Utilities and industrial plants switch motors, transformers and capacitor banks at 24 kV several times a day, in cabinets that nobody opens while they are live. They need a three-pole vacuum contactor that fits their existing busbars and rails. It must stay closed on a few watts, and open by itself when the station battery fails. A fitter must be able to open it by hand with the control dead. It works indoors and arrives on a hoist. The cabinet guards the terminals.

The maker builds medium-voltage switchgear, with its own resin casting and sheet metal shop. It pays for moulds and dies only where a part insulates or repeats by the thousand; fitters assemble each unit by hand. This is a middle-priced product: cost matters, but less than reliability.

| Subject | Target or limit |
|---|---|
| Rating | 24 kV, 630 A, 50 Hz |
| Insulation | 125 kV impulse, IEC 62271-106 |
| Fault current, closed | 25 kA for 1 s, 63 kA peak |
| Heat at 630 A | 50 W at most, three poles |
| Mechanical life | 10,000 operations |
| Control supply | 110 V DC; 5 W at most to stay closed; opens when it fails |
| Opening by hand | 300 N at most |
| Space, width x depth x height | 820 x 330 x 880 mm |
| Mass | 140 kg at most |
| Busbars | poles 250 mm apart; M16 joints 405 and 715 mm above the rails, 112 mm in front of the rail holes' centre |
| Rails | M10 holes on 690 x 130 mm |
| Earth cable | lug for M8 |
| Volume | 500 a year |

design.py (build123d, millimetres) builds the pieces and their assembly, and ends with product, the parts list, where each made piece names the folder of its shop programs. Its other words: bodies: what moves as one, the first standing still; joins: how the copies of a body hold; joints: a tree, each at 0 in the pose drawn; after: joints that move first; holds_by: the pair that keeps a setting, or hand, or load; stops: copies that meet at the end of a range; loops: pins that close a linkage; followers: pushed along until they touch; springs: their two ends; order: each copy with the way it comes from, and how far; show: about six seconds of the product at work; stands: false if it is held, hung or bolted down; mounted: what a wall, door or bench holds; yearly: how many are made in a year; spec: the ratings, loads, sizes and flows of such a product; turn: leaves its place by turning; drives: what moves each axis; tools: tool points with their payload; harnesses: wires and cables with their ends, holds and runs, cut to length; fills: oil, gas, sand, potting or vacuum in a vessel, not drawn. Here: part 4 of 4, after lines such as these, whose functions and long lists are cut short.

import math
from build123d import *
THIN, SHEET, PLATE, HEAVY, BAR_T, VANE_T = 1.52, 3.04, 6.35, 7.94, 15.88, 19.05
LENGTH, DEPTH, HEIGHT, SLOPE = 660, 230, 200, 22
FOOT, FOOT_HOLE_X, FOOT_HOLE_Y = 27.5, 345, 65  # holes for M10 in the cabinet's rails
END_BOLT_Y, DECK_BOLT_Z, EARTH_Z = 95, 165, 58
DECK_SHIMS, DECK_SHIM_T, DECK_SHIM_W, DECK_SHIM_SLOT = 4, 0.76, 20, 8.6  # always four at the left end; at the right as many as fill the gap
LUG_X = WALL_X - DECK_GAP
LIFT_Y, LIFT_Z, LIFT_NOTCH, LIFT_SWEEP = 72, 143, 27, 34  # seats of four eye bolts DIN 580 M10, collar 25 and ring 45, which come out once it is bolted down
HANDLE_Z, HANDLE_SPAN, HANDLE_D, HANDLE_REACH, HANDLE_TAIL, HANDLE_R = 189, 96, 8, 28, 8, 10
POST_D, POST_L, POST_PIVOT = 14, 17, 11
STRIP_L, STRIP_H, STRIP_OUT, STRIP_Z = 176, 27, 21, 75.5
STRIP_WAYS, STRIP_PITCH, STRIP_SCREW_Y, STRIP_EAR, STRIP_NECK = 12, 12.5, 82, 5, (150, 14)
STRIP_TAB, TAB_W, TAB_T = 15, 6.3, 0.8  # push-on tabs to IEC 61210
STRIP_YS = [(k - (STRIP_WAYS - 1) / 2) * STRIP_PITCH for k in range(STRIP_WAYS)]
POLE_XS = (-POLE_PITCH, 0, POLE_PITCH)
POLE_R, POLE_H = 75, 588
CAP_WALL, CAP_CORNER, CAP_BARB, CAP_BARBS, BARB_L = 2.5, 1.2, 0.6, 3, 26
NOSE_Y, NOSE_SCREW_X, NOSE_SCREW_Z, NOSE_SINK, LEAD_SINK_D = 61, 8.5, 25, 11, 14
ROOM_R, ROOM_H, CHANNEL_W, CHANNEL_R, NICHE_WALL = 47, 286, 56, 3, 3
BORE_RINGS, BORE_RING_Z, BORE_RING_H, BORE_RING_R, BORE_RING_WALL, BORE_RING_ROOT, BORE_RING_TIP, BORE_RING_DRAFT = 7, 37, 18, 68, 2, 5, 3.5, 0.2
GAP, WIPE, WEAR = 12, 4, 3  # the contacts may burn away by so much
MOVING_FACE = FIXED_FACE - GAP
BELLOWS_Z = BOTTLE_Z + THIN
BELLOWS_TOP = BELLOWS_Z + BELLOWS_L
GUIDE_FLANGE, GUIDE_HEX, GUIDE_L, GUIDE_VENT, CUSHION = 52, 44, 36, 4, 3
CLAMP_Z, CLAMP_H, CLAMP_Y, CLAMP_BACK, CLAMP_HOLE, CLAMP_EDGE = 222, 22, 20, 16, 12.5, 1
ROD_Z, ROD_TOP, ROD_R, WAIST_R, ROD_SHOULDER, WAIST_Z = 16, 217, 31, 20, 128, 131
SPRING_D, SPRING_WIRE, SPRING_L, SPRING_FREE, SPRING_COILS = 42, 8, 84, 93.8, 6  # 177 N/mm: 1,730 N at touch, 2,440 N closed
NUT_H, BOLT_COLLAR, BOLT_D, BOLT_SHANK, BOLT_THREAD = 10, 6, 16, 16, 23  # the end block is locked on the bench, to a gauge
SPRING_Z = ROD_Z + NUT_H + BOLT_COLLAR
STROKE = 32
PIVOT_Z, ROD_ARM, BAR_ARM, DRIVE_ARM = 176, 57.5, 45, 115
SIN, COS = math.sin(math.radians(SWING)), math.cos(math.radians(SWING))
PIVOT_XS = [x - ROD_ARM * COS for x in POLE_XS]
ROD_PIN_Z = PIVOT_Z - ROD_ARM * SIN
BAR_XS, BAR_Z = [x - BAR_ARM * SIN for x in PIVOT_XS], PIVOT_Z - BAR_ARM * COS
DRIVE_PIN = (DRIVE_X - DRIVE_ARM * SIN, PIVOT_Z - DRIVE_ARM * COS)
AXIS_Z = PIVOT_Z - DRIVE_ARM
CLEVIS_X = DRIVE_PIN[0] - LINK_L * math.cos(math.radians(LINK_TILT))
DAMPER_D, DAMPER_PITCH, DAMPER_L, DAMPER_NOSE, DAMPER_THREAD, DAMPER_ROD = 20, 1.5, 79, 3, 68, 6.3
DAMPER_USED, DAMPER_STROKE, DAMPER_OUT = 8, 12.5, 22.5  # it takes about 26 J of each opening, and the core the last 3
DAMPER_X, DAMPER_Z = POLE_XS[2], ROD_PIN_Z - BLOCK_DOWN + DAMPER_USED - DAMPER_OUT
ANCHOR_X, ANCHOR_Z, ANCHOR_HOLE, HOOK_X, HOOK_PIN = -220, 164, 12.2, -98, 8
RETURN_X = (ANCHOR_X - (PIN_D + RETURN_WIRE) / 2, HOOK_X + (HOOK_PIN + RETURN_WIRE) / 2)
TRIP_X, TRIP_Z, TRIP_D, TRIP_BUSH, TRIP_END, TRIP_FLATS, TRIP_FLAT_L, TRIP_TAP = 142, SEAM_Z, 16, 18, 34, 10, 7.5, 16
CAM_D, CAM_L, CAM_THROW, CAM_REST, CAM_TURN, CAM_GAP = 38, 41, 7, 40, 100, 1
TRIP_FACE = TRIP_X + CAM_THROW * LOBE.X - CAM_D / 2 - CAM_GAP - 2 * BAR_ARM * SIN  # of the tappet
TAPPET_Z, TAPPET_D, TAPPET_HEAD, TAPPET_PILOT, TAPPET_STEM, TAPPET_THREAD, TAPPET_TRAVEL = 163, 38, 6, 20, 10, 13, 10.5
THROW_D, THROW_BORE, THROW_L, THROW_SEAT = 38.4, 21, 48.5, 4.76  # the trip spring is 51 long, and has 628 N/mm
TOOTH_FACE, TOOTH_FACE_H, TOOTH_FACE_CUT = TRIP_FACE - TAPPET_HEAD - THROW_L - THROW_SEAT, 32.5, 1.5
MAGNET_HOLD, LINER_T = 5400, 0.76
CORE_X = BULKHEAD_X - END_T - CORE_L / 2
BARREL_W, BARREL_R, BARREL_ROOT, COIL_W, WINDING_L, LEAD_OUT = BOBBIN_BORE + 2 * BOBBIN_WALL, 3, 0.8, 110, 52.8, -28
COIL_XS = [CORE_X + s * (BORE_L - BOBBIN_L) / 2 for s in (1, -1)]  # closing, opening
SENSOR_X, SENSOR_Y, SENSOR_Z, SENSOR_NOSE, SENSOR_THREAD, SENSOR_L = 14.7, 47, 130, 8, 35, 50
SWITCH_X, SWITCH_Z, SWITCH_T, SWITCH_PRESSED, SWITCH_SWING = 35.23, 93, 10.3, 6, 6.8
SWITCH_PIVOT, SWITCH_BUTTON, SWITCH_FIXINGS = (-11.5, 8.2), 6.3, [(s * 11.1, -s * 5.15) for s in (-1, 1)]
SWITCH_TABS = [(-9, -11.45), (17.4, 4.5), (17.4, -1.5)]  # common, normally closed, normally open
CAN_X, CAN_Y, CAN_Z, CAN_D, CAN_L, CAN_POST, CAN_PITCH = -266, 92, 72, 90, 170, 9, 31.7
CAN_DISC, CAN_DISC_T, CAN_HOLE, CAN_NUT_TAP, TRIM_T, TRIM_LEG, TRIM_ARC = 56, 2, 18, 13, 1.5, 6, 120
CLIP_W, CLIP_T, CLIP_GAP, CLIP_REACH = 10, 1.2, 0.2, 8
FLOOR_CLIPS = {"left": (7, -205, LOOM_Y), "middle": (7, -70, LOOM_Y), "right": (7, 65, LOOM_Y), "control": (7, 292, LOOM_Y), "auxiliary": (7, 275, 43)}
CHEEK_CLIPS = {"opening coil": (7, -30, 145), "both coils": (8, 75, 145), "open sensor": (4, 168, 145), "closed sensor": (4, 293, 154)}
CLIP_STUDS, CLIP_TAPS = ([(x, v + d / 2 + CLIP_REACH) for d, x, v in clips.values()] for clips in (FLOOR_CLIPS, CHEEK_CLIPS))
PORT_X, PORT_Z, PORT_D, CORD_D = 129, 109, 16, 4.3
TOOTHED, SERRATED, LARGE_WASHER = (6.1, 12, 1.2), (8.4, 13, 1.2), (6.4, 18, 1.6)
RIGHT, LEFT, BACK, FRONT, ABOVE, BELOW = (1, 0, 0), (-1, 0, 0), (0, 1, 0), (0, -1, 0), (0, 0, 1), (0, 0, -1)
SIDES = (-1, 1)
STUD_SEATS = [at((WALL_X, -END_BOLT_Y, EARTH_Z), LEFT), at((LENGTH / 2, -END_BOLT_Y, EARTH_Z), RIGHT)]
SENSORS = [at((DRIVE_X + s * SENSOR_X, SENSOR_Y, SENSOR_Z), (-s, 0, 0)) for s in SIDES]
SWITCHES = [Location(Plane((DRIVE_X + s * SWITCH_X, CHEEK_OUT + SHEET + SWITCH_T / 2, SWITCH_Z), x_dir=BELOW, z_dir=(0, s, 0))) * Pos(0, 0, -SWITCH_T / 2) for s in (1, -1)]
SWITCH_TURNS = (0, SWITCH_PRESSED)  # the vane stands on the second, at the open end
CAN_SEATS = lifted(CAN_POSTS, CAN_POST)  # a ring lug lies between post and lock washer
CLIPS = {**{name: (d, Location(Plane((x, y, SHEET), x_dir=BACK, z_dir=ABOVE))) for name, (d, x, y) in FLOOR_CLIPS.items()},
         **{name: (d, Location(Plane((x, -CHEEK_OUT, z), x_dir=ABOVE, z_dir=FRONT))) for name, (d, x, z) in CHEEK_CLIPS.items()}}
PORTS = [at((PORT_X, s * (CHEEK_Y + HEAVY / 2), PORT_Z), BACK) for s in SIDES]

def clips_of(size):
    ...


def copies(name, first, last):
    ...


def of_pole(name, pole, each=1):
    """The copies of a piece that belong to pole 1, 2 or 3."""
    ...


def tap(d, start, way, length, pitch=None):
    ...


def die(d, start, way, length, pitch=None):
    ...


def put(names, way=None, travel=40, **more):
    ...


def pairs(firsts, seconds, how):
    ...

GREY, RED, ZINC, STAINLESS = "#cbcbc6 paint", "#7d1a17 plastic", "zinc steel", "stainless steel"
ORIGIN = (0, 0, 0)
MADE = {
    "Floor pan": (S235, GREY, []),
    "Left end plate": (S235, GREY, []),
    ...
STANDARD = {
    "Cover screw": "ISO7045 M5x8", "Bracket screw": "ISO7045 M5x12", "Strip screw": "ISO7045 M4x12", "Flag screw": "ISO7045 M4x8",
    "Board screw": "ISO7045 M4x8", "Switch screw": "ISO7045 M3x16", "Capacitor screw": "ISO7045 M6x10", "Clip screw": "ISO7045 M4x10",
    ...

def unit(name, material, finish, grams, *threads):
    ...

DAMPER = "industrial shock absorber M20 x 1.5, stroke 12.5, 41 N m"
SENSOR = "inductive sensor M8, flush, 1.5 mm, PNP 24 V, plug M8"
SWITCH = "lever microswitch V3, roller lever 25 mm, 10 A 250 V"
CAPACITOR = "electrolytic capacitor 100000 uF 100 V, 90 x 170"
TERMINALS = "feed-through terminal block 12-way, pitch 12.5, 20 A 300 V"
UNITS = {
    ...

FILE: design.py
    "Damper body": unit(DAMPER, "steel", "blackened steel", 133, die(DAMPER_D, (0, 0, -DAMPER_NOSE), BELOW, DAMPER_THREAD, DAMPER_PITCH)),
    "Damper rod": unit(DAMPER, "hardened steel", "chrome", 16.4),
    "Position sensor": unit(SENSOR, "brass, nickel plated", "nickel", 12, die(8, ORIGIN, BELOW, SENSOR_THREAD, 1)),
    "Sensor nut": unit("hexagon nut M8 x 1, 13 x 4, for a sensor barrel", "brass, nickel plated", "nickel", 3.2, tap(8, ORIGIN, ABOVE, 4, 1)),
    "Auxiliary switch": unit(SWITCH, "pbt", "black plastic", 6.1),
    "Switch lever": unit(SWITCH, "stainless steel 304", STAINLESS, 0.84),
    "Capacitor": unit(CAPACITOR, "aluminium", "#1f3f7a plastic", 1360, die(12, ORIGIN, BELOW, 16)),
    "Capacitor terminal": unit(CAPACITOR, "tinned brass", "tin", 13, tap(6, (0, 0, CAN_POST), BELOW, CAN_POST)),
    "Capacitor washer": unit("insulating shoulder washer for a capacitor's M12 stud, 56 x 2, nylon", "pa6", "white plastic", 5.8),
    "Capacitor nut": unit("insulating cap nut M12 for a capacitor's stud, 19 across flats, flange 30, nylon", "pa6", "white plastic", 5.3, tap(12, ORIGIN, ABOVE, CAN_NUT_TAP)),
    "Cradle trim": unit("rubber U edge trim for a 3 mm panel, 6 x 7.5, 100 long", "rubber EPDM", "black rubber", 3.2),
    "Terminal strip": unit(TERMINALS, "PA6 V0", "black plastic", 95),
    "Strip contact": unit(TERMINALS, "brass, nickel plated", "nickel", 3.4),
    **{f"Cable clip {d}": {**unit(f"nylon P-clip {d} mm, 10 wide, M4, black", "pa6", "black plastic", grams), "flexible": True} for d, grams in ((4, 0.5), (7, 0.7), (8, 0.75))},
    "Cable bush": unit("split rubber grommet for a 16 mm hole, 16 x 4, 8 mm panel", "rubber EPDM", "black rubber", 3),
}


def pole_joins(k):
    tubes, cups, shields = (of_pole(name, k, 2) for name in ("Ceramic tube", "End cup", "End shield"))
    brazed = [(cups[0], tubes[0]), (cups[1], tubes[1]), (f"Shield ring-{k}", tubes[0]), (f"Shield ring-{k}", tubes[1]), (f"Vapour shield-{k}", f"Shield ring-{k}"),
              (f"Fixed stem-{k}", cups[1]), (shields[1], f"Fixed stem-{k}"), (f"Fixed contact-{k}", f"Fixed stem-{k}"),
              (shields[0], f"Moving stem-{k}"), (f"Moving contact-{k}", f"Moving stem-{k}"), (f"Bellows-{k}", cups[0]),
              *zip(of_pole("Stem bush", k, 2), (f"Moving stem-{k}", f"Fixed stem-{k}"))]
    rings = of_pole("Shed ring", k, BORE_RINGS)
    cast_in = [f"Cushion sleeve-{k}", f"Fixed stem-{k}", f"Stem guide-{k}", f"Upper terminal-{k}", f"Lower terminal-{k}", *of_pole("Foot insert", k, 4), f"Lead niche-{k}", *rings]
    return [*([a, b, "braze"] for a, b in brazed),
            [f"Getter-{k}", cups[1], "weld"],  # spot
            [f"Stem guide-{k}", cups[0], "glue"], [f"Lead niche-{k}", f"Lower terminal-{k}", "glue"], *pairs(rings[1:], rings[:-1], "glue"),
            [f"Terminal nut plate-{k}", f"Flexible lead-{k}", "solder"],  # silver-brazed to the pad, as no hand reaches it in the pole
            *([f"Cushion sleeve-{k}", tube, "overmould"] for tube in tubes),
            *([f"Pole body-{k}", name, "overmould"] for name in cast_in),
            [f"Insulating rod-{k}", f"Rod stud-{k}", "overmould"], [f"Insulating rod-{k}", f"Spring cup-{k}", "overmould"],
            [f"Top cap-{k}", f"Pole body-{k}", "snap"]]

def pole_steps(k):
    tubes, cups, shields = (of_pole(name, k, 2) for name in ("Ceramic tube", "End cup", "End shield"))
    return {"group": f"pole {k}", "steps": [
        {"group": f"interrupter {k}", "steps": [
            put(cups[0]), put(f"Bellows-{k}", ABOVE),
            {"group": f"moving end {k}", "steps": [put(f"Moving stem-{k}"), put(f"Stem bush-{2 * k - 1}", BELOW), put(shields[0], BELOW, 130), put(f"Moving contact-{k}", ABOVE)]},
            put(f"@moving end {k}", ABOVE, 130), put(tubes[0], ABOVE, 100),
            {"group": f"shield {k}", "steps": [put(f"Vapour shield-{k}"), put(f"Shield ring-{k}", ABOVE, 60)]},
            put(f"@shield {k}", ABOVE, 70), put(tubes[1], ABOVE, 70),
            {"group": f"fixed end {k}", "steps": [put(cups[1]), put(f"Getter-{k}", BELOW), put(f"Fixed stem-{k}", ABOVE, 100), put(shields[1], BELOW, 100), put(f"Fixed contact-{k}", BELOW)]},
            put(f"@fixed end {k}", ABOVE, 100), put(f"Stem bush-{2 * k}", ABOVE)]},
        put(f"@interrupter {k}"), put(f"Stem guide-{k}", BELOW, 100), put(f"Cushion sleeve-{k}", in_place="poured"),
        put(f"Upper terminal-{k}", ABOVE), put(f"Stem washer-{k}", ABOVE), put(f"Stem screw-{k}", ABOVE, 80),
        put(f"Lower terminal-{k}", FRONT), put(f"Lead niche-{k}", path=[[0, 10, 0], [0, 0, -130]]), *(put(name, BELOW) for name in of_pole("Shed ring", k, BORE_RINGS)[::-1]),
        put(of_pole("Foot insert", k, 4), BELOW), put(f"Pole body-{k}", in_place="poured"),
        {"group": f"lead {k}", "steps": [
            put(f"Flexible lead-{k}"), put([f"Terminal nut plate-{k}", f"Clamp nut plate-{k}"], BELOW), put(f"Stem clamp-{k}", BACK),
            put(of_pole("Lead washer", k + 3, 2), BACK), put(of_pole("Clamp screw", k, 2), BACK, 70)]},
        put(f"@lead {k}", path=[[0, 0, -4], [0, 8.5, 0], [0, 0, -35], [0, 14, 0], [0, 0, -250]]),  # up the bore, then forward over the ledge
        put(of_pole("Lead washer", k, 2), FRONT), put(of_pole("Lead screw", k, 2), FRONT, 80),
        {"group": f"rod {k}", "steps": [
            put([f"Rod stud-{k}", f"Spring cup-{k}"]), put(f"Insulating rod-{k}", in_place="poured"), put(f"Contact spring-{k}", BELOW, 100),
            put(f"Spring bolt-{k}", BELOW), put(f"Cup nut-{k}", BELOW, 50), put(f"Locknut-{k}", BELOW),
            {"group": f"rod end {k}", "steps": [put(f"End block-{k}"), put(f"Block bush-{k}", FRONT), put(f"Eccentric-{k}", FRONT)]},
            put(f"@rod end {k}", BELOW), put(f"Stem washer-{k + 3}", ABOVE, 60)]},
        put(f"@rod {k}", BELOW, 270), {"group": f"gauge {k}", "steps": [put(f"Wipe gauge-{k}"), put(f"Gauge nut-{k}", ABOVE)]}, put(f"@gauge {k}", BELOW),
        put([f"Upper face-{k}", f"Lower face-{k}"], FRONT), put(of_pole("Face screw", k, 4), FRONT),
        put(of_pole("Washer M16", k, 2), FRONT), put(of_pole("Lock washer M16", k, 2), FRONT), put(of_pole("Terminal screw", k, 2), FRONT, 60),
        put(f"Top cap-{k}", ABOVE)]}


def clip(name):
    """The hold that a cable clip gives."""
    d, place = CLIPS[name]
    return {"by": f"Cable clip {d}-{list(clips_of(d)).index(name) + 1}", "at": (place * Pos(0, 0, CLIP_T + d / 2)).position, "along": RIGHT}


def pinned(first, last):
    return [put(copies("Joint pin", first, last), FRONT, 70), put(copies("Circlip", first, last), BACK, 30)]


def from_both_ends(name, count, travel=30, ways=(LEFT, RIGHT), first=1):
    """The first half of the copies comes from one side, the rest from the other."""
    return [put(copies(name, first + k * count // 2, first + (k + 1) * count // 2 - 1), way, travel) for k, way in enumerate(ways)]


POLES = (1, 2, 3)
CRANK_PLATES = [of_pole("Crank plate", 1, 2), of_pole("Crank plate", 2, 2), copies("Drive plate", 1, 2)]
SHAFTS = ["Crank shaft-1", "Crank shaft-2", "Drive shaft-1"]

ACTUATOR_STEPS = [
    put("Plunger-1"), put("Residual shim-1", LEFT), put("Tail rod-1", LEFT), put("Drive rod-1", RIGHT),
    *(step for k, way in ((1, RIGHT), (2, LEFT)) for step in (
        {"group": f"coil {k}", "steps": [put(f"Bobbin-{k}"), put(f"Coil-{k}", in_place="wound")]}, put(f"@coil {k}", way, 160))),
    *(step for k, way in ((1, FRONT), (2, BACK)) for step in (
        {"group": f"core {k}", "steps": [put(f"Core half-{k}"), put(f"Magnet-{k}", ABOVE, 80), put(f"Magnet liner-{k}", ABOVE, 80)]},
        put(f"@core {k}", way, 70))),  # on a screw slide, as the magnet pulls with over 1 kN
    *(step for k, way in ((1, RIGHT), (2, LEFT)) for step in (
        {"group": f"bearing {k}", "steps": [put(f"Bearing plate-{k}"), put(f"Rod bush-{k}", way)]}, put(f"@bearing {k}", way, 60))),
    put(copies("Tie rod", 1, 4), RIGHT, 300), *from_both_ends("Washer M8", 8, ways=(RIGHT, LEFT), first=10), *from_both_ends("Tie nut", 8, ways=(RIGHT, LEFT)),
    put("Locknut-4", RIGHT), put("Clevis-1", RIGHT),
    {"group": "link", "steps": [put("Link-1"), put("Pin bush-4", FRONT), put("Pin bush-5", FRONT)]}, put("@link", RIGHT), *pinned(5, 5)]

DECK_STEPS = [
    put("Front cheek-1"), put("Bulkhead-1", LEFT), put("Rear cheek-1", RIGHT), put(copies("Pole plate", 1, 3), ABOVE),
    *(put([*copies("Pivot bush", 1, 6)[k::2], f"Trip bush-{k + 1}"], path=[[0, -s * 15, 0], [0, 0, -200]]) for k, s in enumerate(SIDES)),
    {"group": "linkage", "steps": [
        put("Connecting bar-1"), put(copies("Pin bush", 1, 3), FRONT),
        *(step for k in POLES for step in (
            {"group": f"crank {k}", "steps": [put(f"Crank hub-{k}"), put(CRANK_PLATES[k - 1][0], FRONT), put(CRANK_PLATES[k - 1][1], BACK)]}, put(f"@crank {k}", ABOVE, 110))),
        *pinned(1, 3), put("Opening spring-1", ABOVE), put("Hook pin-1", FRONT),
        {"group": "tappet", "steps": [put("Trip tappet-1"), put("Trip spring-1", LEFT, 100), put("Tappet seat-1", LEFT)]},
        put("@tappet", path=[[40, 0, 0], [0, 0, 60]]), put("Washer M8-18", LEFT), put("Tappet nut-1", LEFT)]},
    put(["@linkage", "Trip cam-1"], path=[[0, 0, -6], [660, 0, 0]]),
    put(SHAFTS, BACK, 100), put(copies("Hub pin", 1, 3), (SIN, 0, COS), 60),
    put("Trip shaft-1", BACK, 170), put("Cam pin-1", BELOW, 160), put("Stop pin-1", BACK, 30),
    {"group": "damper", "steps": [put("Damper block-1"), put(["Damper body-1", "Damper rod-1"], ABOVE, 80), put("Damper nut-1", BELOW, 50)]},
    put("@damper", BELOW, 80), *from_both_ends("Lock washer M6", 4, ways=(FRONT, BACK), first=2), *from_both_ends("Block screw", 4, ways=(FRONT, BACK)),
    put("Anchor pin-1", FRONT, 70), *from_both_ends("Circlip", 2, ways=(FRONT, BACK), first=6),
    {"group": "hood", "steps": [put("Hood-1"), put(copies("Hood lug", 1, 4), BELOW, 60)]}, put("@hood", ABOVE, 80),
    {"group": "actuator", "steps": ACTUATOR_STEPS},
    *(step for k in POLES for step in (pole_steps(k), put(f"@pole {k}", ABOVE, 60))),
    *(put(copies(name, 1, 12), BELOW) for name in ("Washer M10", "Lock washer M10", "Pole screw")),
    put(copies("Eccentric pin", 1, 3), FRONT, 70), put(copies("Eccentric nut", 1, 3), BACK, 30),
    put("@actuator", path=[[-100, 0, 0], [0, 0, -130]]),
    put(copies("Washer M8", 6, 9), RIGHT), put(copies("Lock washer M8", 6, 9), RIGHT), put(copies("Actuator screw", 1, 4), RIGHT), *pinned(4, 4),
    {"group": "switches", "steps": [
        put("Switch bracket-1"), put("Position sensor-1", LEFT), put("Position sensor-2", RIGHT),
        put("Sensor nut-1", path=[[12, 0, 0], [0, 40, 0]]), put("Sensor nut-3", path=[[-12, 0, 0], [0, 40, 0]]), put("Sensor nut-2", LEFT, 50), put("Sensor nut-4", RIGHT, 50),
        *(put([f"Auxiliary switch-{k}", f"Switch lever-{k}"], BACK) for k in (1, 2)), put(copies("Switch screw", 1, 4), BACK)]},
    put("@switches", BACK, 100), *(put(copies(name, 1, 2), BACK) for name in ("Washer M5", "Lock washer M5", "Bracket screw")),
    put("Vane-1", path=[[0, 28, 0], [0, 0, -150]]), put("Vane pin-1", (COS, 0, -SIN)), put("Flag-1", BACK, 70), *(put(copies(name, 1, 2), BACK, 70) for name in ("Lock washer M4", "Flag screw")),
    put([clip(name)["by"] for name in CHEEK_CLIPS], FRONT),
    *(put(names, path=[[0, -25, 0], [0, 0, -20], [0, -120, 0]]) for names in (copies("Washer M4", len(CLIP_STUDS) + 1, len(CLIPS)), copies("Clip screw", 1, len(CLIP_TAPS)))),
    *from_both_ends("Cable bush", 2, ways=(FRONT, BACK))]

TUB_STEPS = [
    put("Floor pan-1"), put("Left end plate-1", LEFT), put("Right end plate-1", RIGHT), *from_both_ends("Handle doubler", 4, ways=(RIGHT, LEFT)),
    put(copies("Floor stud", 1, 4) + copies("Clip stud", 1, len(CLIP_STUDS)), BELOW), *from_both_ends("Cover nut", 14, 10, (BACK, FRONT)), put(copies("Strip nut", 1, 2), LEFT),
    put("Earth boss-1", RIGHT),
    *(step for k, way in ((1, LEFT), (2, RIGHT)) for step in (
        put(of_pole("Handle post", k, 2), way), put(of_pole("Post nut", k, 2), (-way[0], 0, 0)), put(f"Handle-{k}", way),
        put(f"Handle pin-{2 * k - 1}", (0, -way[0], 0), 20), put(f"Handle pin-{2 * k}", (0, way[0], 0), 20))),
    put("Toothed washer-1", LEFT), put("Earth stud-1", LEFT), put("Toothed washer-2", RIGHT), put("Lock washer M6-1", RIGHT), put("Earth nut-1", RIGHT),
    put("Washer M8-5", LEFT), put("Lock washer M8-5", LEFT), put("Earth screw-1", LEFT),
    put(["Terminal strip-1", *copies("Strip contact", 1, STRIP_WAYS)], RIGHT), put(copies("Strip screw", 1, 2), RIGHT),
    put("Capacitor bracket-1", path=[[0, 0, 20], [40, 0, 0], [0, 0, HEIGHT]]), put("Board carrier-1", ABOVE, HEIGHT),
    put(copies("Floor nut", 1, 4), ABOVE), put("Cradle trim-1", ABOVE), put("Capacitor washer-1", FRONT),
    put(["Capacitor-1", *copies("Capacitor terminal", 1, 2)], FRONT, 230), put("Capacitor nut-1", BACK), put(copies("Lock washer M6", 6, 7), FRONT), put(copies("Capacitor screw", 1, 2), FRONT),
    put(copies("Standoff", 1, 4), BACK), put("Control board-1", FRONT, 60), put(copies("Board screw", 1, 4), FRONT, 60),
    put([clip(name)["by"] for name in FLOOR_CLIPS], ABOVE), *(put(copies(name, 1, len(CLIP_STUDS)), ABOVE) for name in ("Washer M4", "Clip nut"))]


def board_plug(ref):
    return {"board": "Control board-1", "ref": ref}


def strip_tabs(first, last):
    return {f"way {k}": {"on": f"Strip contact-{k}", "by": "flag 6.3", "at": [LENGTH / 2 - STRIP_TAB + 4, STRIP_YS[k - 1], STRIP_Z - TAB_W / 2], "out": BELOW} for k in range(first, last + 1)}


def switch_tabs(k):
    place = SWITCHES[k - 1]
    return {f"{name} {k}": {"on": f"Auxiliary switch-{k}", "by": "spade 4.8", "at": (place * Pos(u, v, SWITCH_T / 2)).position, "out": way}
            for name, (u, v), way in zip(("common", "NC", "NO"), SWITCH_TABS, ((RIGHT, LEFT)[k - 1], BELOW, BELOW))}


def coil_ends(name, k):
    """The winding's ends are soldered to flying leads under its outer tape."""
    return {f"{name} {end}": {"on": f"Coil-{k}", "by": "solder", "at": [COIL_XS[k - 1] + WINDING_L / 2 - back, LEAD_OUT, AXIS_Z + COIL_W / 2], "out": ABOVE}
            for end, back in (("start", 3), ("finish", 15))}


def sensor_plug(k):
    return {"on": f"Position sensor-{k}", "by": "M8 3", "at": (SENSORS[k - 1] * Pos(0, 0, -SENSOR_L)).position, "out": (LEFT, RIGHT)[k - 1], "row": BACK}


def sensor_cable(end, net, first):
    return {"kind": "3x0.25 cable", "d": CORD_D, "from": "plug", "to": end,
            "cores": [["+24V", str(first), "1", "brown", 0.015], [net, str(first + 1), "4", "black", 0.002], ["GND", str(first + 2), "3", "blue", 0.015]]}


def held(*names):
    return {name: clip(name) for name in names}


SWITCH_ENDS = {**switch_tabs(1), **switch_tabs(2)}
CONTROL_WIRES = [("+110V", 1, "red", 0.6), ("BAT_0V", 2, "blue", 0.6), ("CLOSE", 3, "white", 0.003), ("OPEN", 4, "orange", 0.003), ("READY_A", 7, "violet", 0.3), ("READY_B", 8, "grey", 0.3)]

# Electrics. Main circuit: 24 kV 630 A, upper face > upper terminal > fixed stem > contacts > moving stem > clamp > lead > lower terminal > lower face.
# Supply: 110 V DC 0.6 A from the station battery, strip ways 1 and 2 > harness Control > J1 > fuse 1 A > varistor and suppressor > isolating converters
# > charger > J2 > harness Capacitor > capacitor at 80 V.
# Coil-1 (close), Coil-2 (open): 80 V, pulses of up to 50 ms and about 55 A at the peak; Q1 and Q2 > J3 > harness Coils.
# Position sensor-1 (open), -2 (closed): 24 V 15 mA from the board's own rail; harness Sensors > J4.
# Commands: ways 3 (close) and 4 (open), 110 V 3 mA, to optocouplers. Ready relay: ways 5 and 6. The board's isolated side is earthed at the M6 stud. All in harness Control.
# Auxiliary switches, free of potential: common, NC and NO on ways 7 to 9 and 10 to 12; harness Auxiliary. Way 9 makes only when fully closed,
# and way 12, which interlocks use, only when fully open; with a welded pole neither does.
# The board opens the contactor when the supply has been under about 60 V for 0.25 s. The battery floats: it is insulated for 2 kV from frame, coils and sensors.
# Earth: hood > lug > earth bar, screwed at both ends > earth boss, which is brazed into the tub. Bar, boss, the lugs' faces and the seats of the deck's and covers' screws are masked from the paint.
HARNESSES = [
    {"name": "Capacitor", "after": "@tub",
     "ends": {"plug": board_plug("J2"), **{pole: {"on": f"Capacitor terminal-{k}", "by": "ring M6", "at": seat.position, "out": RIGHT, "row": FRONT}
                                          for k, (pole, seat) in enumerate(zip(("minus", "plus"), CAN_SEATS), 1)}},
     "holds": held("left", "middle", "right"),
     "runs": [["plus", 110, "left"], ["minus", 80, "left"], ["left", 137, "middle", 137, "right", 117, "plug"]],
     "wires": [["+80V", "plug.1", "plus.1", "2.5 mm2 red", 4.5], ["GND", "plug.2", "minus.1", "2.5 mm2 blue", 4.5]]},
    {"name": "Control", "after": "@tub",
     "ends": {"plug": board_plug("J1"), **strip_tabs(1, 6),
              "earth": {"on": "Earth stud-1", "by": "ring M6", "at": (STUD_SEATS[0] * Pos(0, 0, TOOTHED[2])).position, "out": BELOW, "row": LEFT}},
     "holds": held("control"),
     "runs": [["plug", 78, "control"], ["control", 62, "earth"], *(["control", mm, way] for mm, way in zip((82, 88, 96, 106, 118, 129), strip_tabs(1, 6)))],
     "wires": [*([net, f"plug.{pin}", f"way {k}.1", f"0.75 mm2 {colour}", amps] for k, (net, pin, colour, amps) in enumerate(CONTROL_WIRES, 1)),
               ["PE", "plug.5", "earth.1", "1 mm2 green-yellow"]]},
    {"name": "Coils", "after": "Clip screw-4",
     "ends": {"plug": {**board_plug("J3"), "after": "Deck screw-4"}, **coil_ends("closing", 1), **coil_ends("opening", 2)},
     "holds": held("opening coil", "both coils"),
     "runs": [["opening start", 64, "opening coil"], ["opening finish", 80, "opening coil"], ["opening coil", 107, "both coils", 135, "plug"],
              ["closing start", 48, "both coils"], ["closing finish", 59, "both coils"]],
     "wires": [["+80V", "plug.2", "closing start.1", "2.5 mm2 red", 3.6], ["CLOSE_COIL", "plug.4", "closing finish.1", "2.5 mm2 white", 3.6],
               ["+80V", "plug.1", "opening finish.1", "2.5 mm2 red", 3.6], ["OPEN_COIL", "plug.3", "opening start.1", "2.5 mm2 orange", 3.6]]},  # each coil aids the magnets at its own end
    {"name": "Sensors", "after": "Clip screw-4",
     "ends": {"plug": {**board_plug("J4"), "after": "Deck screw-4"}, "open": sensor_plug(1), "closed": sensor_plug(2)},
     "holds": {**held("open sensor", "closed sensor"), **{f"port {k}": {"by": f"Cable bush-{k}", "at": port.position, "along": BACK, "after": "Cable bush-2"} for k, port in enumerate(PORTS, 1)}},
     "runs": [["open", 135, [78, 64, 130], [108, 80, 124], "port 2", 52, "port 1", 82, "open sensor", 90, "plug"], ["closed", 113, [316, 0, 142], "closed sensor", 104, "plug"]],
     "cables": [sensor_cable("open", "IS_OPEN", 1), sensor_cable("closed", "IS_CLOSED", 4)]},
    {"name": "Auxiliary", "after": "Deck screw-4",
     "ends": {**SWITCH_ENDS, **strip_tabs(7, 12)},
     "holds": {**held("auxiliary"), "closed switch": {"at": [250, 43, 26], "along": BELOW}, "open switch": {"at": [170, 43, 26], "along": RIGHT}},
     "runs": [*([end, mm, tie] for end, mm, tie in zip(SWITCH_ENDS, (90, 50, 46, 115, 45, 48), ["closed switch"] * 3 + ["open switch"] * 3)),
              ["closed switch", 34, "auxiliary"], ["open switch", 110, "auxiliary"],
              *(["auxiliary", mm, way] for mm, way in zip((100, 95, 90, 90, 90, 95), strip_tabs(7, 12)))],
     "wires": [[end.upper().replace(" ", "_"), f"{end}.1", f"{way}.1", f"0.75 mm2 {colour}", 5] for end, way, colour in zip(SWITCH_ENDS, strip_tabs(7, 12), ("black", "brown", "grey") * 2)]}]

product = {
    "name": "24 kV three-pole vacuum contactor",
    "yearly": 500,
    "pieces": {
        **{name: {"folder": name.lower().replace(" ", "_"), "material": material, "finish": finish, **({"threads": threads} if threads else {})}
           for name, (material, finish, threads) in MADE.items()},
        **{name: {"bought": size, "finish": ZINC} for name, size in STANDARD.items()},
        **UNITS},
    "bodies": {
        "frame": ["Floor pan-1"],
        "plunger": ["Plunger-1", "Residual shim-1", "Drive rod-1", "Tail rod-1", "Locknut-4", "Clevis-1", "Joint pin-5", "Circlip-5"],
        "link": ["Link-1", "Pin bush-4", "Pin bush-5"],
        **{f"crank {k}": [f"Crank hub-{k}", *CRANK_PLATES[k - 1], SHAFTS[k - 1], f"Hub pin-{k}", *(f"{name}-{k}" for name in ("Joint pin", "Circlip", "Eccentric", "Eccentric pin", "Eccentric nut"))]
           + (["Joint pin-4", "Circlip-4", "Vane-1", "Vane pin-1", "Flag-1", *copies("Lock washer M4", 1, 2), *copies("Flag screw", 1, 2)] if k == 3 else []) for k in POLES},
        "bar": ["Connecting bar-1", "Hook pin-1", "Tappet seat-1", *copies("Pin bush", 1, 3)],
        "tappet": ["Trip tappet-1", "Washer M8-18", "Tappet nut-1"],
        **{f"spring bolt {k}": [f"{name}-{k}" for name in ("Spring bolt", "End block", "Block bush", "Locknut")] for k in POLES},
        **{f"moving contact {k}": [f"{name}-{k}" for name in ("Moving stem", "Moving contact", "Stem clamp", "Insulating rod", "Rod stud", "Spring cup", "Cup nut", "Wipe gauge", "Gauge nut")]
           + [f"End shield-{2 * k - 1}", f"Stem bush-{2 * k - 1}", f"Stem washer-{k + 3}", f"Clamp nut plate-{k}", *of_pole("Lead washer", k + 3, 2), *of_pole("Clamp screw", k, 2)] for k in POLES},
        "damper rod": ["Damper rod-1"],
        "hand trip": [f"{name}-1" for name in ("Trip shaft", "Trip cam", "Cam pin", "Stop pin", "Trip lever", "Lever washer", "Lever screw", "Knob stud", "Trip knob")],
        **{f"switch lever {k}": [f"Switch lever-{k}"] for k in (1, 2)},
        "left handle": ["Handle-1"], "right handle": ["Handle-2"]},
    "joins": [
        *pairs(["Left end plate-1", "Right end plate-1"], ["Floor pan-1"], "weld"),  # MIG, from inside
        *pairs(copies("Handle doubler", 1, 4), ["Left end plate-1"] * 2 + ["Right end plate-1"] * 2, "weld"),
        ["Left end plate-1", "Earth boss-1", "solder"],  # silver-brazed with a torch
        *pairs(copies("Hood lug", 1, 4), ["Hood-1"], "weld"),  # MIG stitches
        *pairs(["Front cheek-1", "Rear cheek-1"], ["Bulkhead-1"], "weld"),
        *([f"Pole plate-{k}", f"{side} cheek-1", "weld"] for side in ("Front", "Rear") for k in POLES),  # from below
        *(join for k in POLES for join in pairs(CRANK_PLATES[k - 1], [f"Crank hub-{k}"], "weld")),
        *(join for k in POLES for join in pole_joins(k)),
        *pairs(copies("Pivot bush", 1, 6), ["Front cheek-1", "Rear cheek-1"] * 3, "press"),
        *pairs(copies("Pin bush", 1, 5), ["Connecting bar-1"] * 3 + ["Link-1"] * 2, "press"),
        *pairs(copies("Rod bush", 1, 2), copies("Bearing plate", 1, 2), "press"),
        *pairs(copies("Block bush", 1, 3), copies("End block", 1, 3), "press"), *pairs(copies("Trip bush", 1, 2), ["Front cheek-1", "Rear cheek-1"], "press"),
        ["Cam pin-1", "Trip cam-1", "press"], ["Cam pin-1", "Trip shaft-1", "press"], ["Stop pin-1", "Trip cam-1", "press"],
        *pairs(copies("Hub pin", 1, 3), copies("Crank hub", 1, 3), "press"), *pairs(copies("Hub pin", 1, 3), SHAFTS, "press"),
        ["Hook pin-1", "Connecting bar-1", "press"], ["Vane pin-1", "Vane-1", "press"], ["Vane pin-1", "Drive shaft-1", "press"],
        *pairs(copies("Handle pin", 1, 4), copies("Handle post", 1, 4), "press"),
        *pairs(copies("Floor stud", 1, 4) + copies("Clip stud", 1, len(CLIP_STUDS)), ["Floor pan-1"], "press"), *pairs(copies("Standoff", 1, 4), ["Board carrier-1"], "press"),
        *pairs(copies("Cover nut", 1, 14), (["Left end plate-1"] * 2 + ["Right end plate-1"] * 2 + ["Floor pan-1"] * 3) * 2, "press"),
        *pairs(copies("Strip nut", 1, 2), ["Right end plate-1"], "press"),
        *pairs(copies("Cable bush", 1, 2), ["Front cheek-1", "Rear cheek-1"], "snap"),
        *pairs(copies("Magnet", 1, 2), copies("Core half", 1, 2), "glue"), *pairs(copies("Coil", 1, 2), copies("Bobbin", 1, 2), "glue"),  # the coils by their impregnating resin
        *([f"Bobbin-{k}", core, "glue"] for k in (1, 2) for core in copies("Core half", 1, 2)),  # its outer flange to the yoke, against rattling
        *pairs(copies("Magnet liner", 1, 2), copies("Magnet", 1, 2), "glue"), ["Cradle trim-1", "Capacitor bracket-1", "glue"],
        ["Window pane-1", "Rear cover-1", "glue"]],
    "joints": [
        {"name": "close", "type": "slide", "on": "frame", "moves": "plunger", "at": [CORE_X, 0, AXIS_Z], "axis": RIGHT, "range": [0, STROKE]},
        {"name": "link", "type": "hinge", "on": "plunger", "moves": "link", "at": [CLEVIS_X, 0, AXIS_Z], "axis": FRONT},
        *({"name": f"crank {k}", "type": "hinge", "on": "frame", "moves": f"crank {k}", "at": [x, 0, PIVOT_Z], "axis": FRONT} for k, x in zip(POLES, PIVOT_XS)),
        {"name": "bar", "type": "hinge", "on": "crank 3", "moves": "bar", "at": [BAR_XS[2], 0, BAR_Z], "axis": FRONT},
        # Each rod sways 0.1 degrees with its crank's arc, within the play of the stem guide.
        *({"name": f"lift {k}", "type": "turn-slide", "on": "frame", "moves": f"spring bolt {k}", "at": [x, 0, HEIGHT + ROOM_H + GUIDE_L / 2], "axis": ABOVE, "about": FRONT,
           "range": {"slide": [0, GAP + WIPE], "turn": [0, 0.1]}} for k, x in zip(POLES, POLE_XS)),
        *({"name": f"wipe {k}", "type": "slide", "on": f"spring bolt {k}", "moves": f"moving contact {k}", "at": [x, 0, HEIGHT + ROD_Z + NUT_H / 2], "axis": BELOW, "range": [0, WIPE]} for k, x in zip(POLES, POLE_XS)),
        {"name": "damper", "type": "slide", "on": "frame", "moves": "damper rod", "at": [DAMPER_X, 0, DAMPER_Z], "axis": ABOVE, "range": [DAMPER_USED - DAMPER_STROKE, DAMPER_USED]},
        *({"name": f"switch {k}", "type": "hinge", "on": "frame", "moves": f"switch lever {k}", "at": (place * Pos(*SWITCH_PIVOT, SWITCH_T / 2)).position, "axis": axis,
           "range": [-turn, SWITCH_SWING - turn]} for k, place, turn, axis in zip((1, 2), SWITCHES, SWITCH_TURNS, (FRONT, BACK))),
        {"name": "hand trip", "type": "hinge", "on": "frame", "moves": "hand trip", "at": [TRIP_X, 0, TRIP_Z], "axis": FRONT, "range": [0, CAM_TURN], "holds_by": "hand"},
        {"name": "tappet", "type": "slide", "on": "bar", "moves": "tappet", "at": [TOOTH_FACE, 0, TAPPET_Z], "axis": LEFT, "range": [0, TAPPET_TRAVEL], "after": {"close": STROKE}},
        *({"name": f"{side} handle", "type": "hinge", "on": "frame", "moves": f"{side} handle", "at": [s * (LENGTH / 2 + POST_PIVOT), 0, HANDLE_Z], "axis": [0, -s, 0], "range": swing,
           "holds_by": [f"Handle pin-{2 * k}", f"Handle-{k}"]} for k, side, s, swing in ((1, "left", -1, [0, 90]), (2, "right", 1, [-90, 0])))],
    "loops": [
        {"between": ["link", "crank 3"], "at": [DRIVE_PIN[0], 0, DRIVE_PIN[1]], "axis": FRONT},
        *({"between": ["bar", f"crank {k}"], "at": [BAR_XS[k - 1], 0, BAR_Z], "axis": FRONT} for k in (1, 2)),
        *({"between": [f"spring bolt {k}", f"crank {k}"], "at": [x, 0, ROD_PIN_Z], "axis": FRONT} for k, x in zip(POLES, POLE_XS))],
    "followers": [
        *({"joint": f"wipe {k}", "between": [f"Moving contact-{k}", f"Fixed contact-{k}"], "toward": -1} for k in POLES),
        {"joint": "damper", "between": ["Damper rod-1", "End block-3"], "toward": 1},
        {"joint": "tappet", "between": ["Trip tappet-1", "Trip cam-1"], "toward": -1},
        *({"joint": f"switch {k}", "between": [f"Switch lever-{k}", "Vane-1"], "toward": -1} for k in (1, 2))],
    "stops": [
        {"joint": "close", "at": 0, "between": ["Residual shim-1", "Core half-1"]}, {"joint": "close", "at": STROKE, "between": ["Plunger-1", "Core half-1"]},
        *({"joint": "hand trip", "at": end, "between": ["Stop pin-1", "Rear cheek-1"]} for end in (0, CAM_TURN)),
        {"joint": "tappet", "at": 0, "between": ["Washer M8-18", "Connecting bar-1"]}, {"joint": "tappet", "at": TAPPET_TRAVEL, "between": ["Trip tappet-1", "Tappet seat-1"]},
        *({"joint": f"{side} handle", "at": end, "between": [f"Handle-{k}", f"Handle post-{2 * k}"]} for k, side, ends in ((1, "left", (0, 90)), (2, "right", (-90, 0))) for end in ends)],
    "springs": [
        *({"copy": f"Contact spring-{k}", "from": [f"spring bolt {k}", [x, 0, HEIGHT + SPRING_Z]], "to": [f"moving contact {k}", [x, 0, HEIGHT + SPRING_Z + SPRING_L]]} for k, x in zip(POLES, POLE_XS)),
        *({"copy": f"Bellows-{k}", "from": ["frame", [x, 0, HEIGHT + BELLOWS_Z]], "to": [f"moving contact {k}", [x, 0, HEIGHT + BELLOWS_TOP]]} for k, x in zip(POLES, POLE_XS)),
        *({"copy": f"Flexible lead-{k}", "from": ["frame", [x, PLATE / 2 - NOSE_Y, HEIGHT + CLAMP_Z]], "to": [f"moving contact {k}", [x, -CLAMP_Y - PLATE / 2, HEIGHT + CLAMP_Z]]} for k, x in zip(POLES, POLE_XS)),
        {"copy": "Trip spring-1", "from": ["bar", [TOOTH_FACE + THROW_SEAT, 0, TAPPET_Z]], "to": ["tappet", [TRIP_FACE - TAPPET_HEAD, 0, TAPPET_Z]]},
        {"copy": "Opening spring-1", "from": ["frame", [RETURN_X[0], 0, ANCHOR_Z]], "to": ["bar", [RETURN_X[1], 0, ANCHOR_Z]]}],
    # The contacts touch 31 ms after the closing coil is switched on, at 1.05 m/s over the last 6 mm, and part 20 ms after the opening coil is, at 1.1 m/s over the first 6.
    # A closing, confirmed or not, leaves 58 V in a capacitor that has lost a fifth; a hot coil needs 45 V to open again at once.
    # Coil-1 closes and Coil-2 opens; the magnets hold either end. Rated is their hold when closed, against the springs' 3,950 N, and peak the pull there
    # with 20 A; at the open end the full pulse pulls 1,000 N against 200
    "drives": [{"joint": "close", "by": ["Coil-1", "Plunger-1"], "rated": MAGNET_HOLD, "peak": 7500, "speed": 2000, "brake": False}],
    "tools": [{"on": f"Moving contact-{k}", "at": [x, 0, HEIGHT + MOVING_FACE], "payload_kg": 0} for k, x in zip(POLES, POLE_XS)],
    "harnesses": HARNESSES,
    "order": [
        {"group": "tub", "steps": TUB_STEPS}, put("@tub"),
        {"group": "deck", "steps": DECK_STEPS}, put("@deck", ABOVE, 220),
        *(step for name in ("Washer M8", "Lock washer M8", "Deck screw") for step in from_both_ends(name, 4)),
        *(put(shim, path=[[0, sy * (LIFT_Y - END_BOLT_Y), 0], [sx * 60, 0, 0]])
          for k, (sx, sy) in enumerate(((sx, sy) for sx in SIDES for sy in SIDES), 1) for shim in of_pole("Deck shim", k, DECK_SHIMS)),
        *(put(names, path=[[20, 0, 0], [0, -80, 0]]) for names in ("Earth bar-1", ["Washer M10-13", "Boss washer-1"], "Bond washer-1", ["Bond screw-1", "Earth screw-2"])),
        put("Front cover-1", FRONT), {"group": "rear cover", "steps": [put("Rear cover-1"), put("Window pane-1", FRONT)]}, put("@rear cover", BACK),
        *from_both_ends("Cover screw", 14, ways=(FRONT, BACK)),
        *(put(f"{name}-1", BACK) for name in ("Trip lever", "Lever washer", "Lever screw", "Knob stud", "Trip knob"))],
    "show": [{"move": {"close": STROKE}, "seconds": 1.2}, {"move": {"close": 0}, "seconds": 0.8}, {"move": {"left handle": 90, "right handle": -90}, "seconds": 1},
             {"move": {"close": STROKE}, "seconds": 1.2}, {"move": {"hand trip": 55}, "seconds": 0.8}, {"move": {"hand trip": CAM_TURN, "close": 0}, "seconds": 0.8},
             {"move": {"hand trip": 0, "left handle": 0, "right handle": 0}, "seconds": 1}],
    "fills": [{"in": f"Ceramic tube-{2 * k - 1}", "of": "vacuum", "litres": 0.8} for k in POLES],  # the vessel is both tubes with their cups and bellows
    "stands": False,  # it is bolted into a cabinet by its feet
    "mounted": ["Left end plate-1", "Right end plate-1"],
    "spec": {
        "size": [730, 291, HEIGHT + POLE_H + CAP_WALL],
        "grams": 125000,
        "volts": 24000, "amps": 630, "hz": 50, "ka": 25, "bil_kv": 125, "watts_lost": 36, "cooling": "AN", "ip": "IP00",
        "work": [{"drive": "close", "by": "motor", "out": "lift 2.slide", "travel": GAP + WIPE, "newtons": 2500, "rated": MAGNET_HOLD}],
        # A fault of 63 kA peak pushes a pole sideways with 3,200 N a metre; a handle bears half the weight, and so does any one lifting lug.
        "loads": [*({"on": f"{side} terminal-2", "newtons": 700, "way": RIGHT} for side in ("Upper", "Lower")),
                  {"on": "Handle-2", "newtons": 620, "way": ABOVE, "at": [LENGTH / 2 + POST_PIVOT + HANDLE_REACH, 0, HANDLE_Z]},
                  {"on": "Hood lug-4", "newtons": 1240, "way": ABOVE, "at": [LUG_X, LIFT_Y, LIFT_Z]}],  # with a snatch of 2 g
        # A hoist takes it, or the deck alone, by eye bolts in all four lugs: a two-leg sling at each end, under a spreader above the caps. The handles steer it.
        "swap": {"pull": ABOVE, "grip": "Hood lug-4", "live": False, "tools": True},
        "mates": [*([f"Terminal screw-{k}", "stud M16"] for k in range(1, 7)), ["Earth screw-1", "stud M8"], ["Earth stud-1", "stud M6"],
                  *([f"{side} end plate-1", f"holes {2 * FOOT_HOLE_Y}"] for side in ("Left", "Right"))]},
}
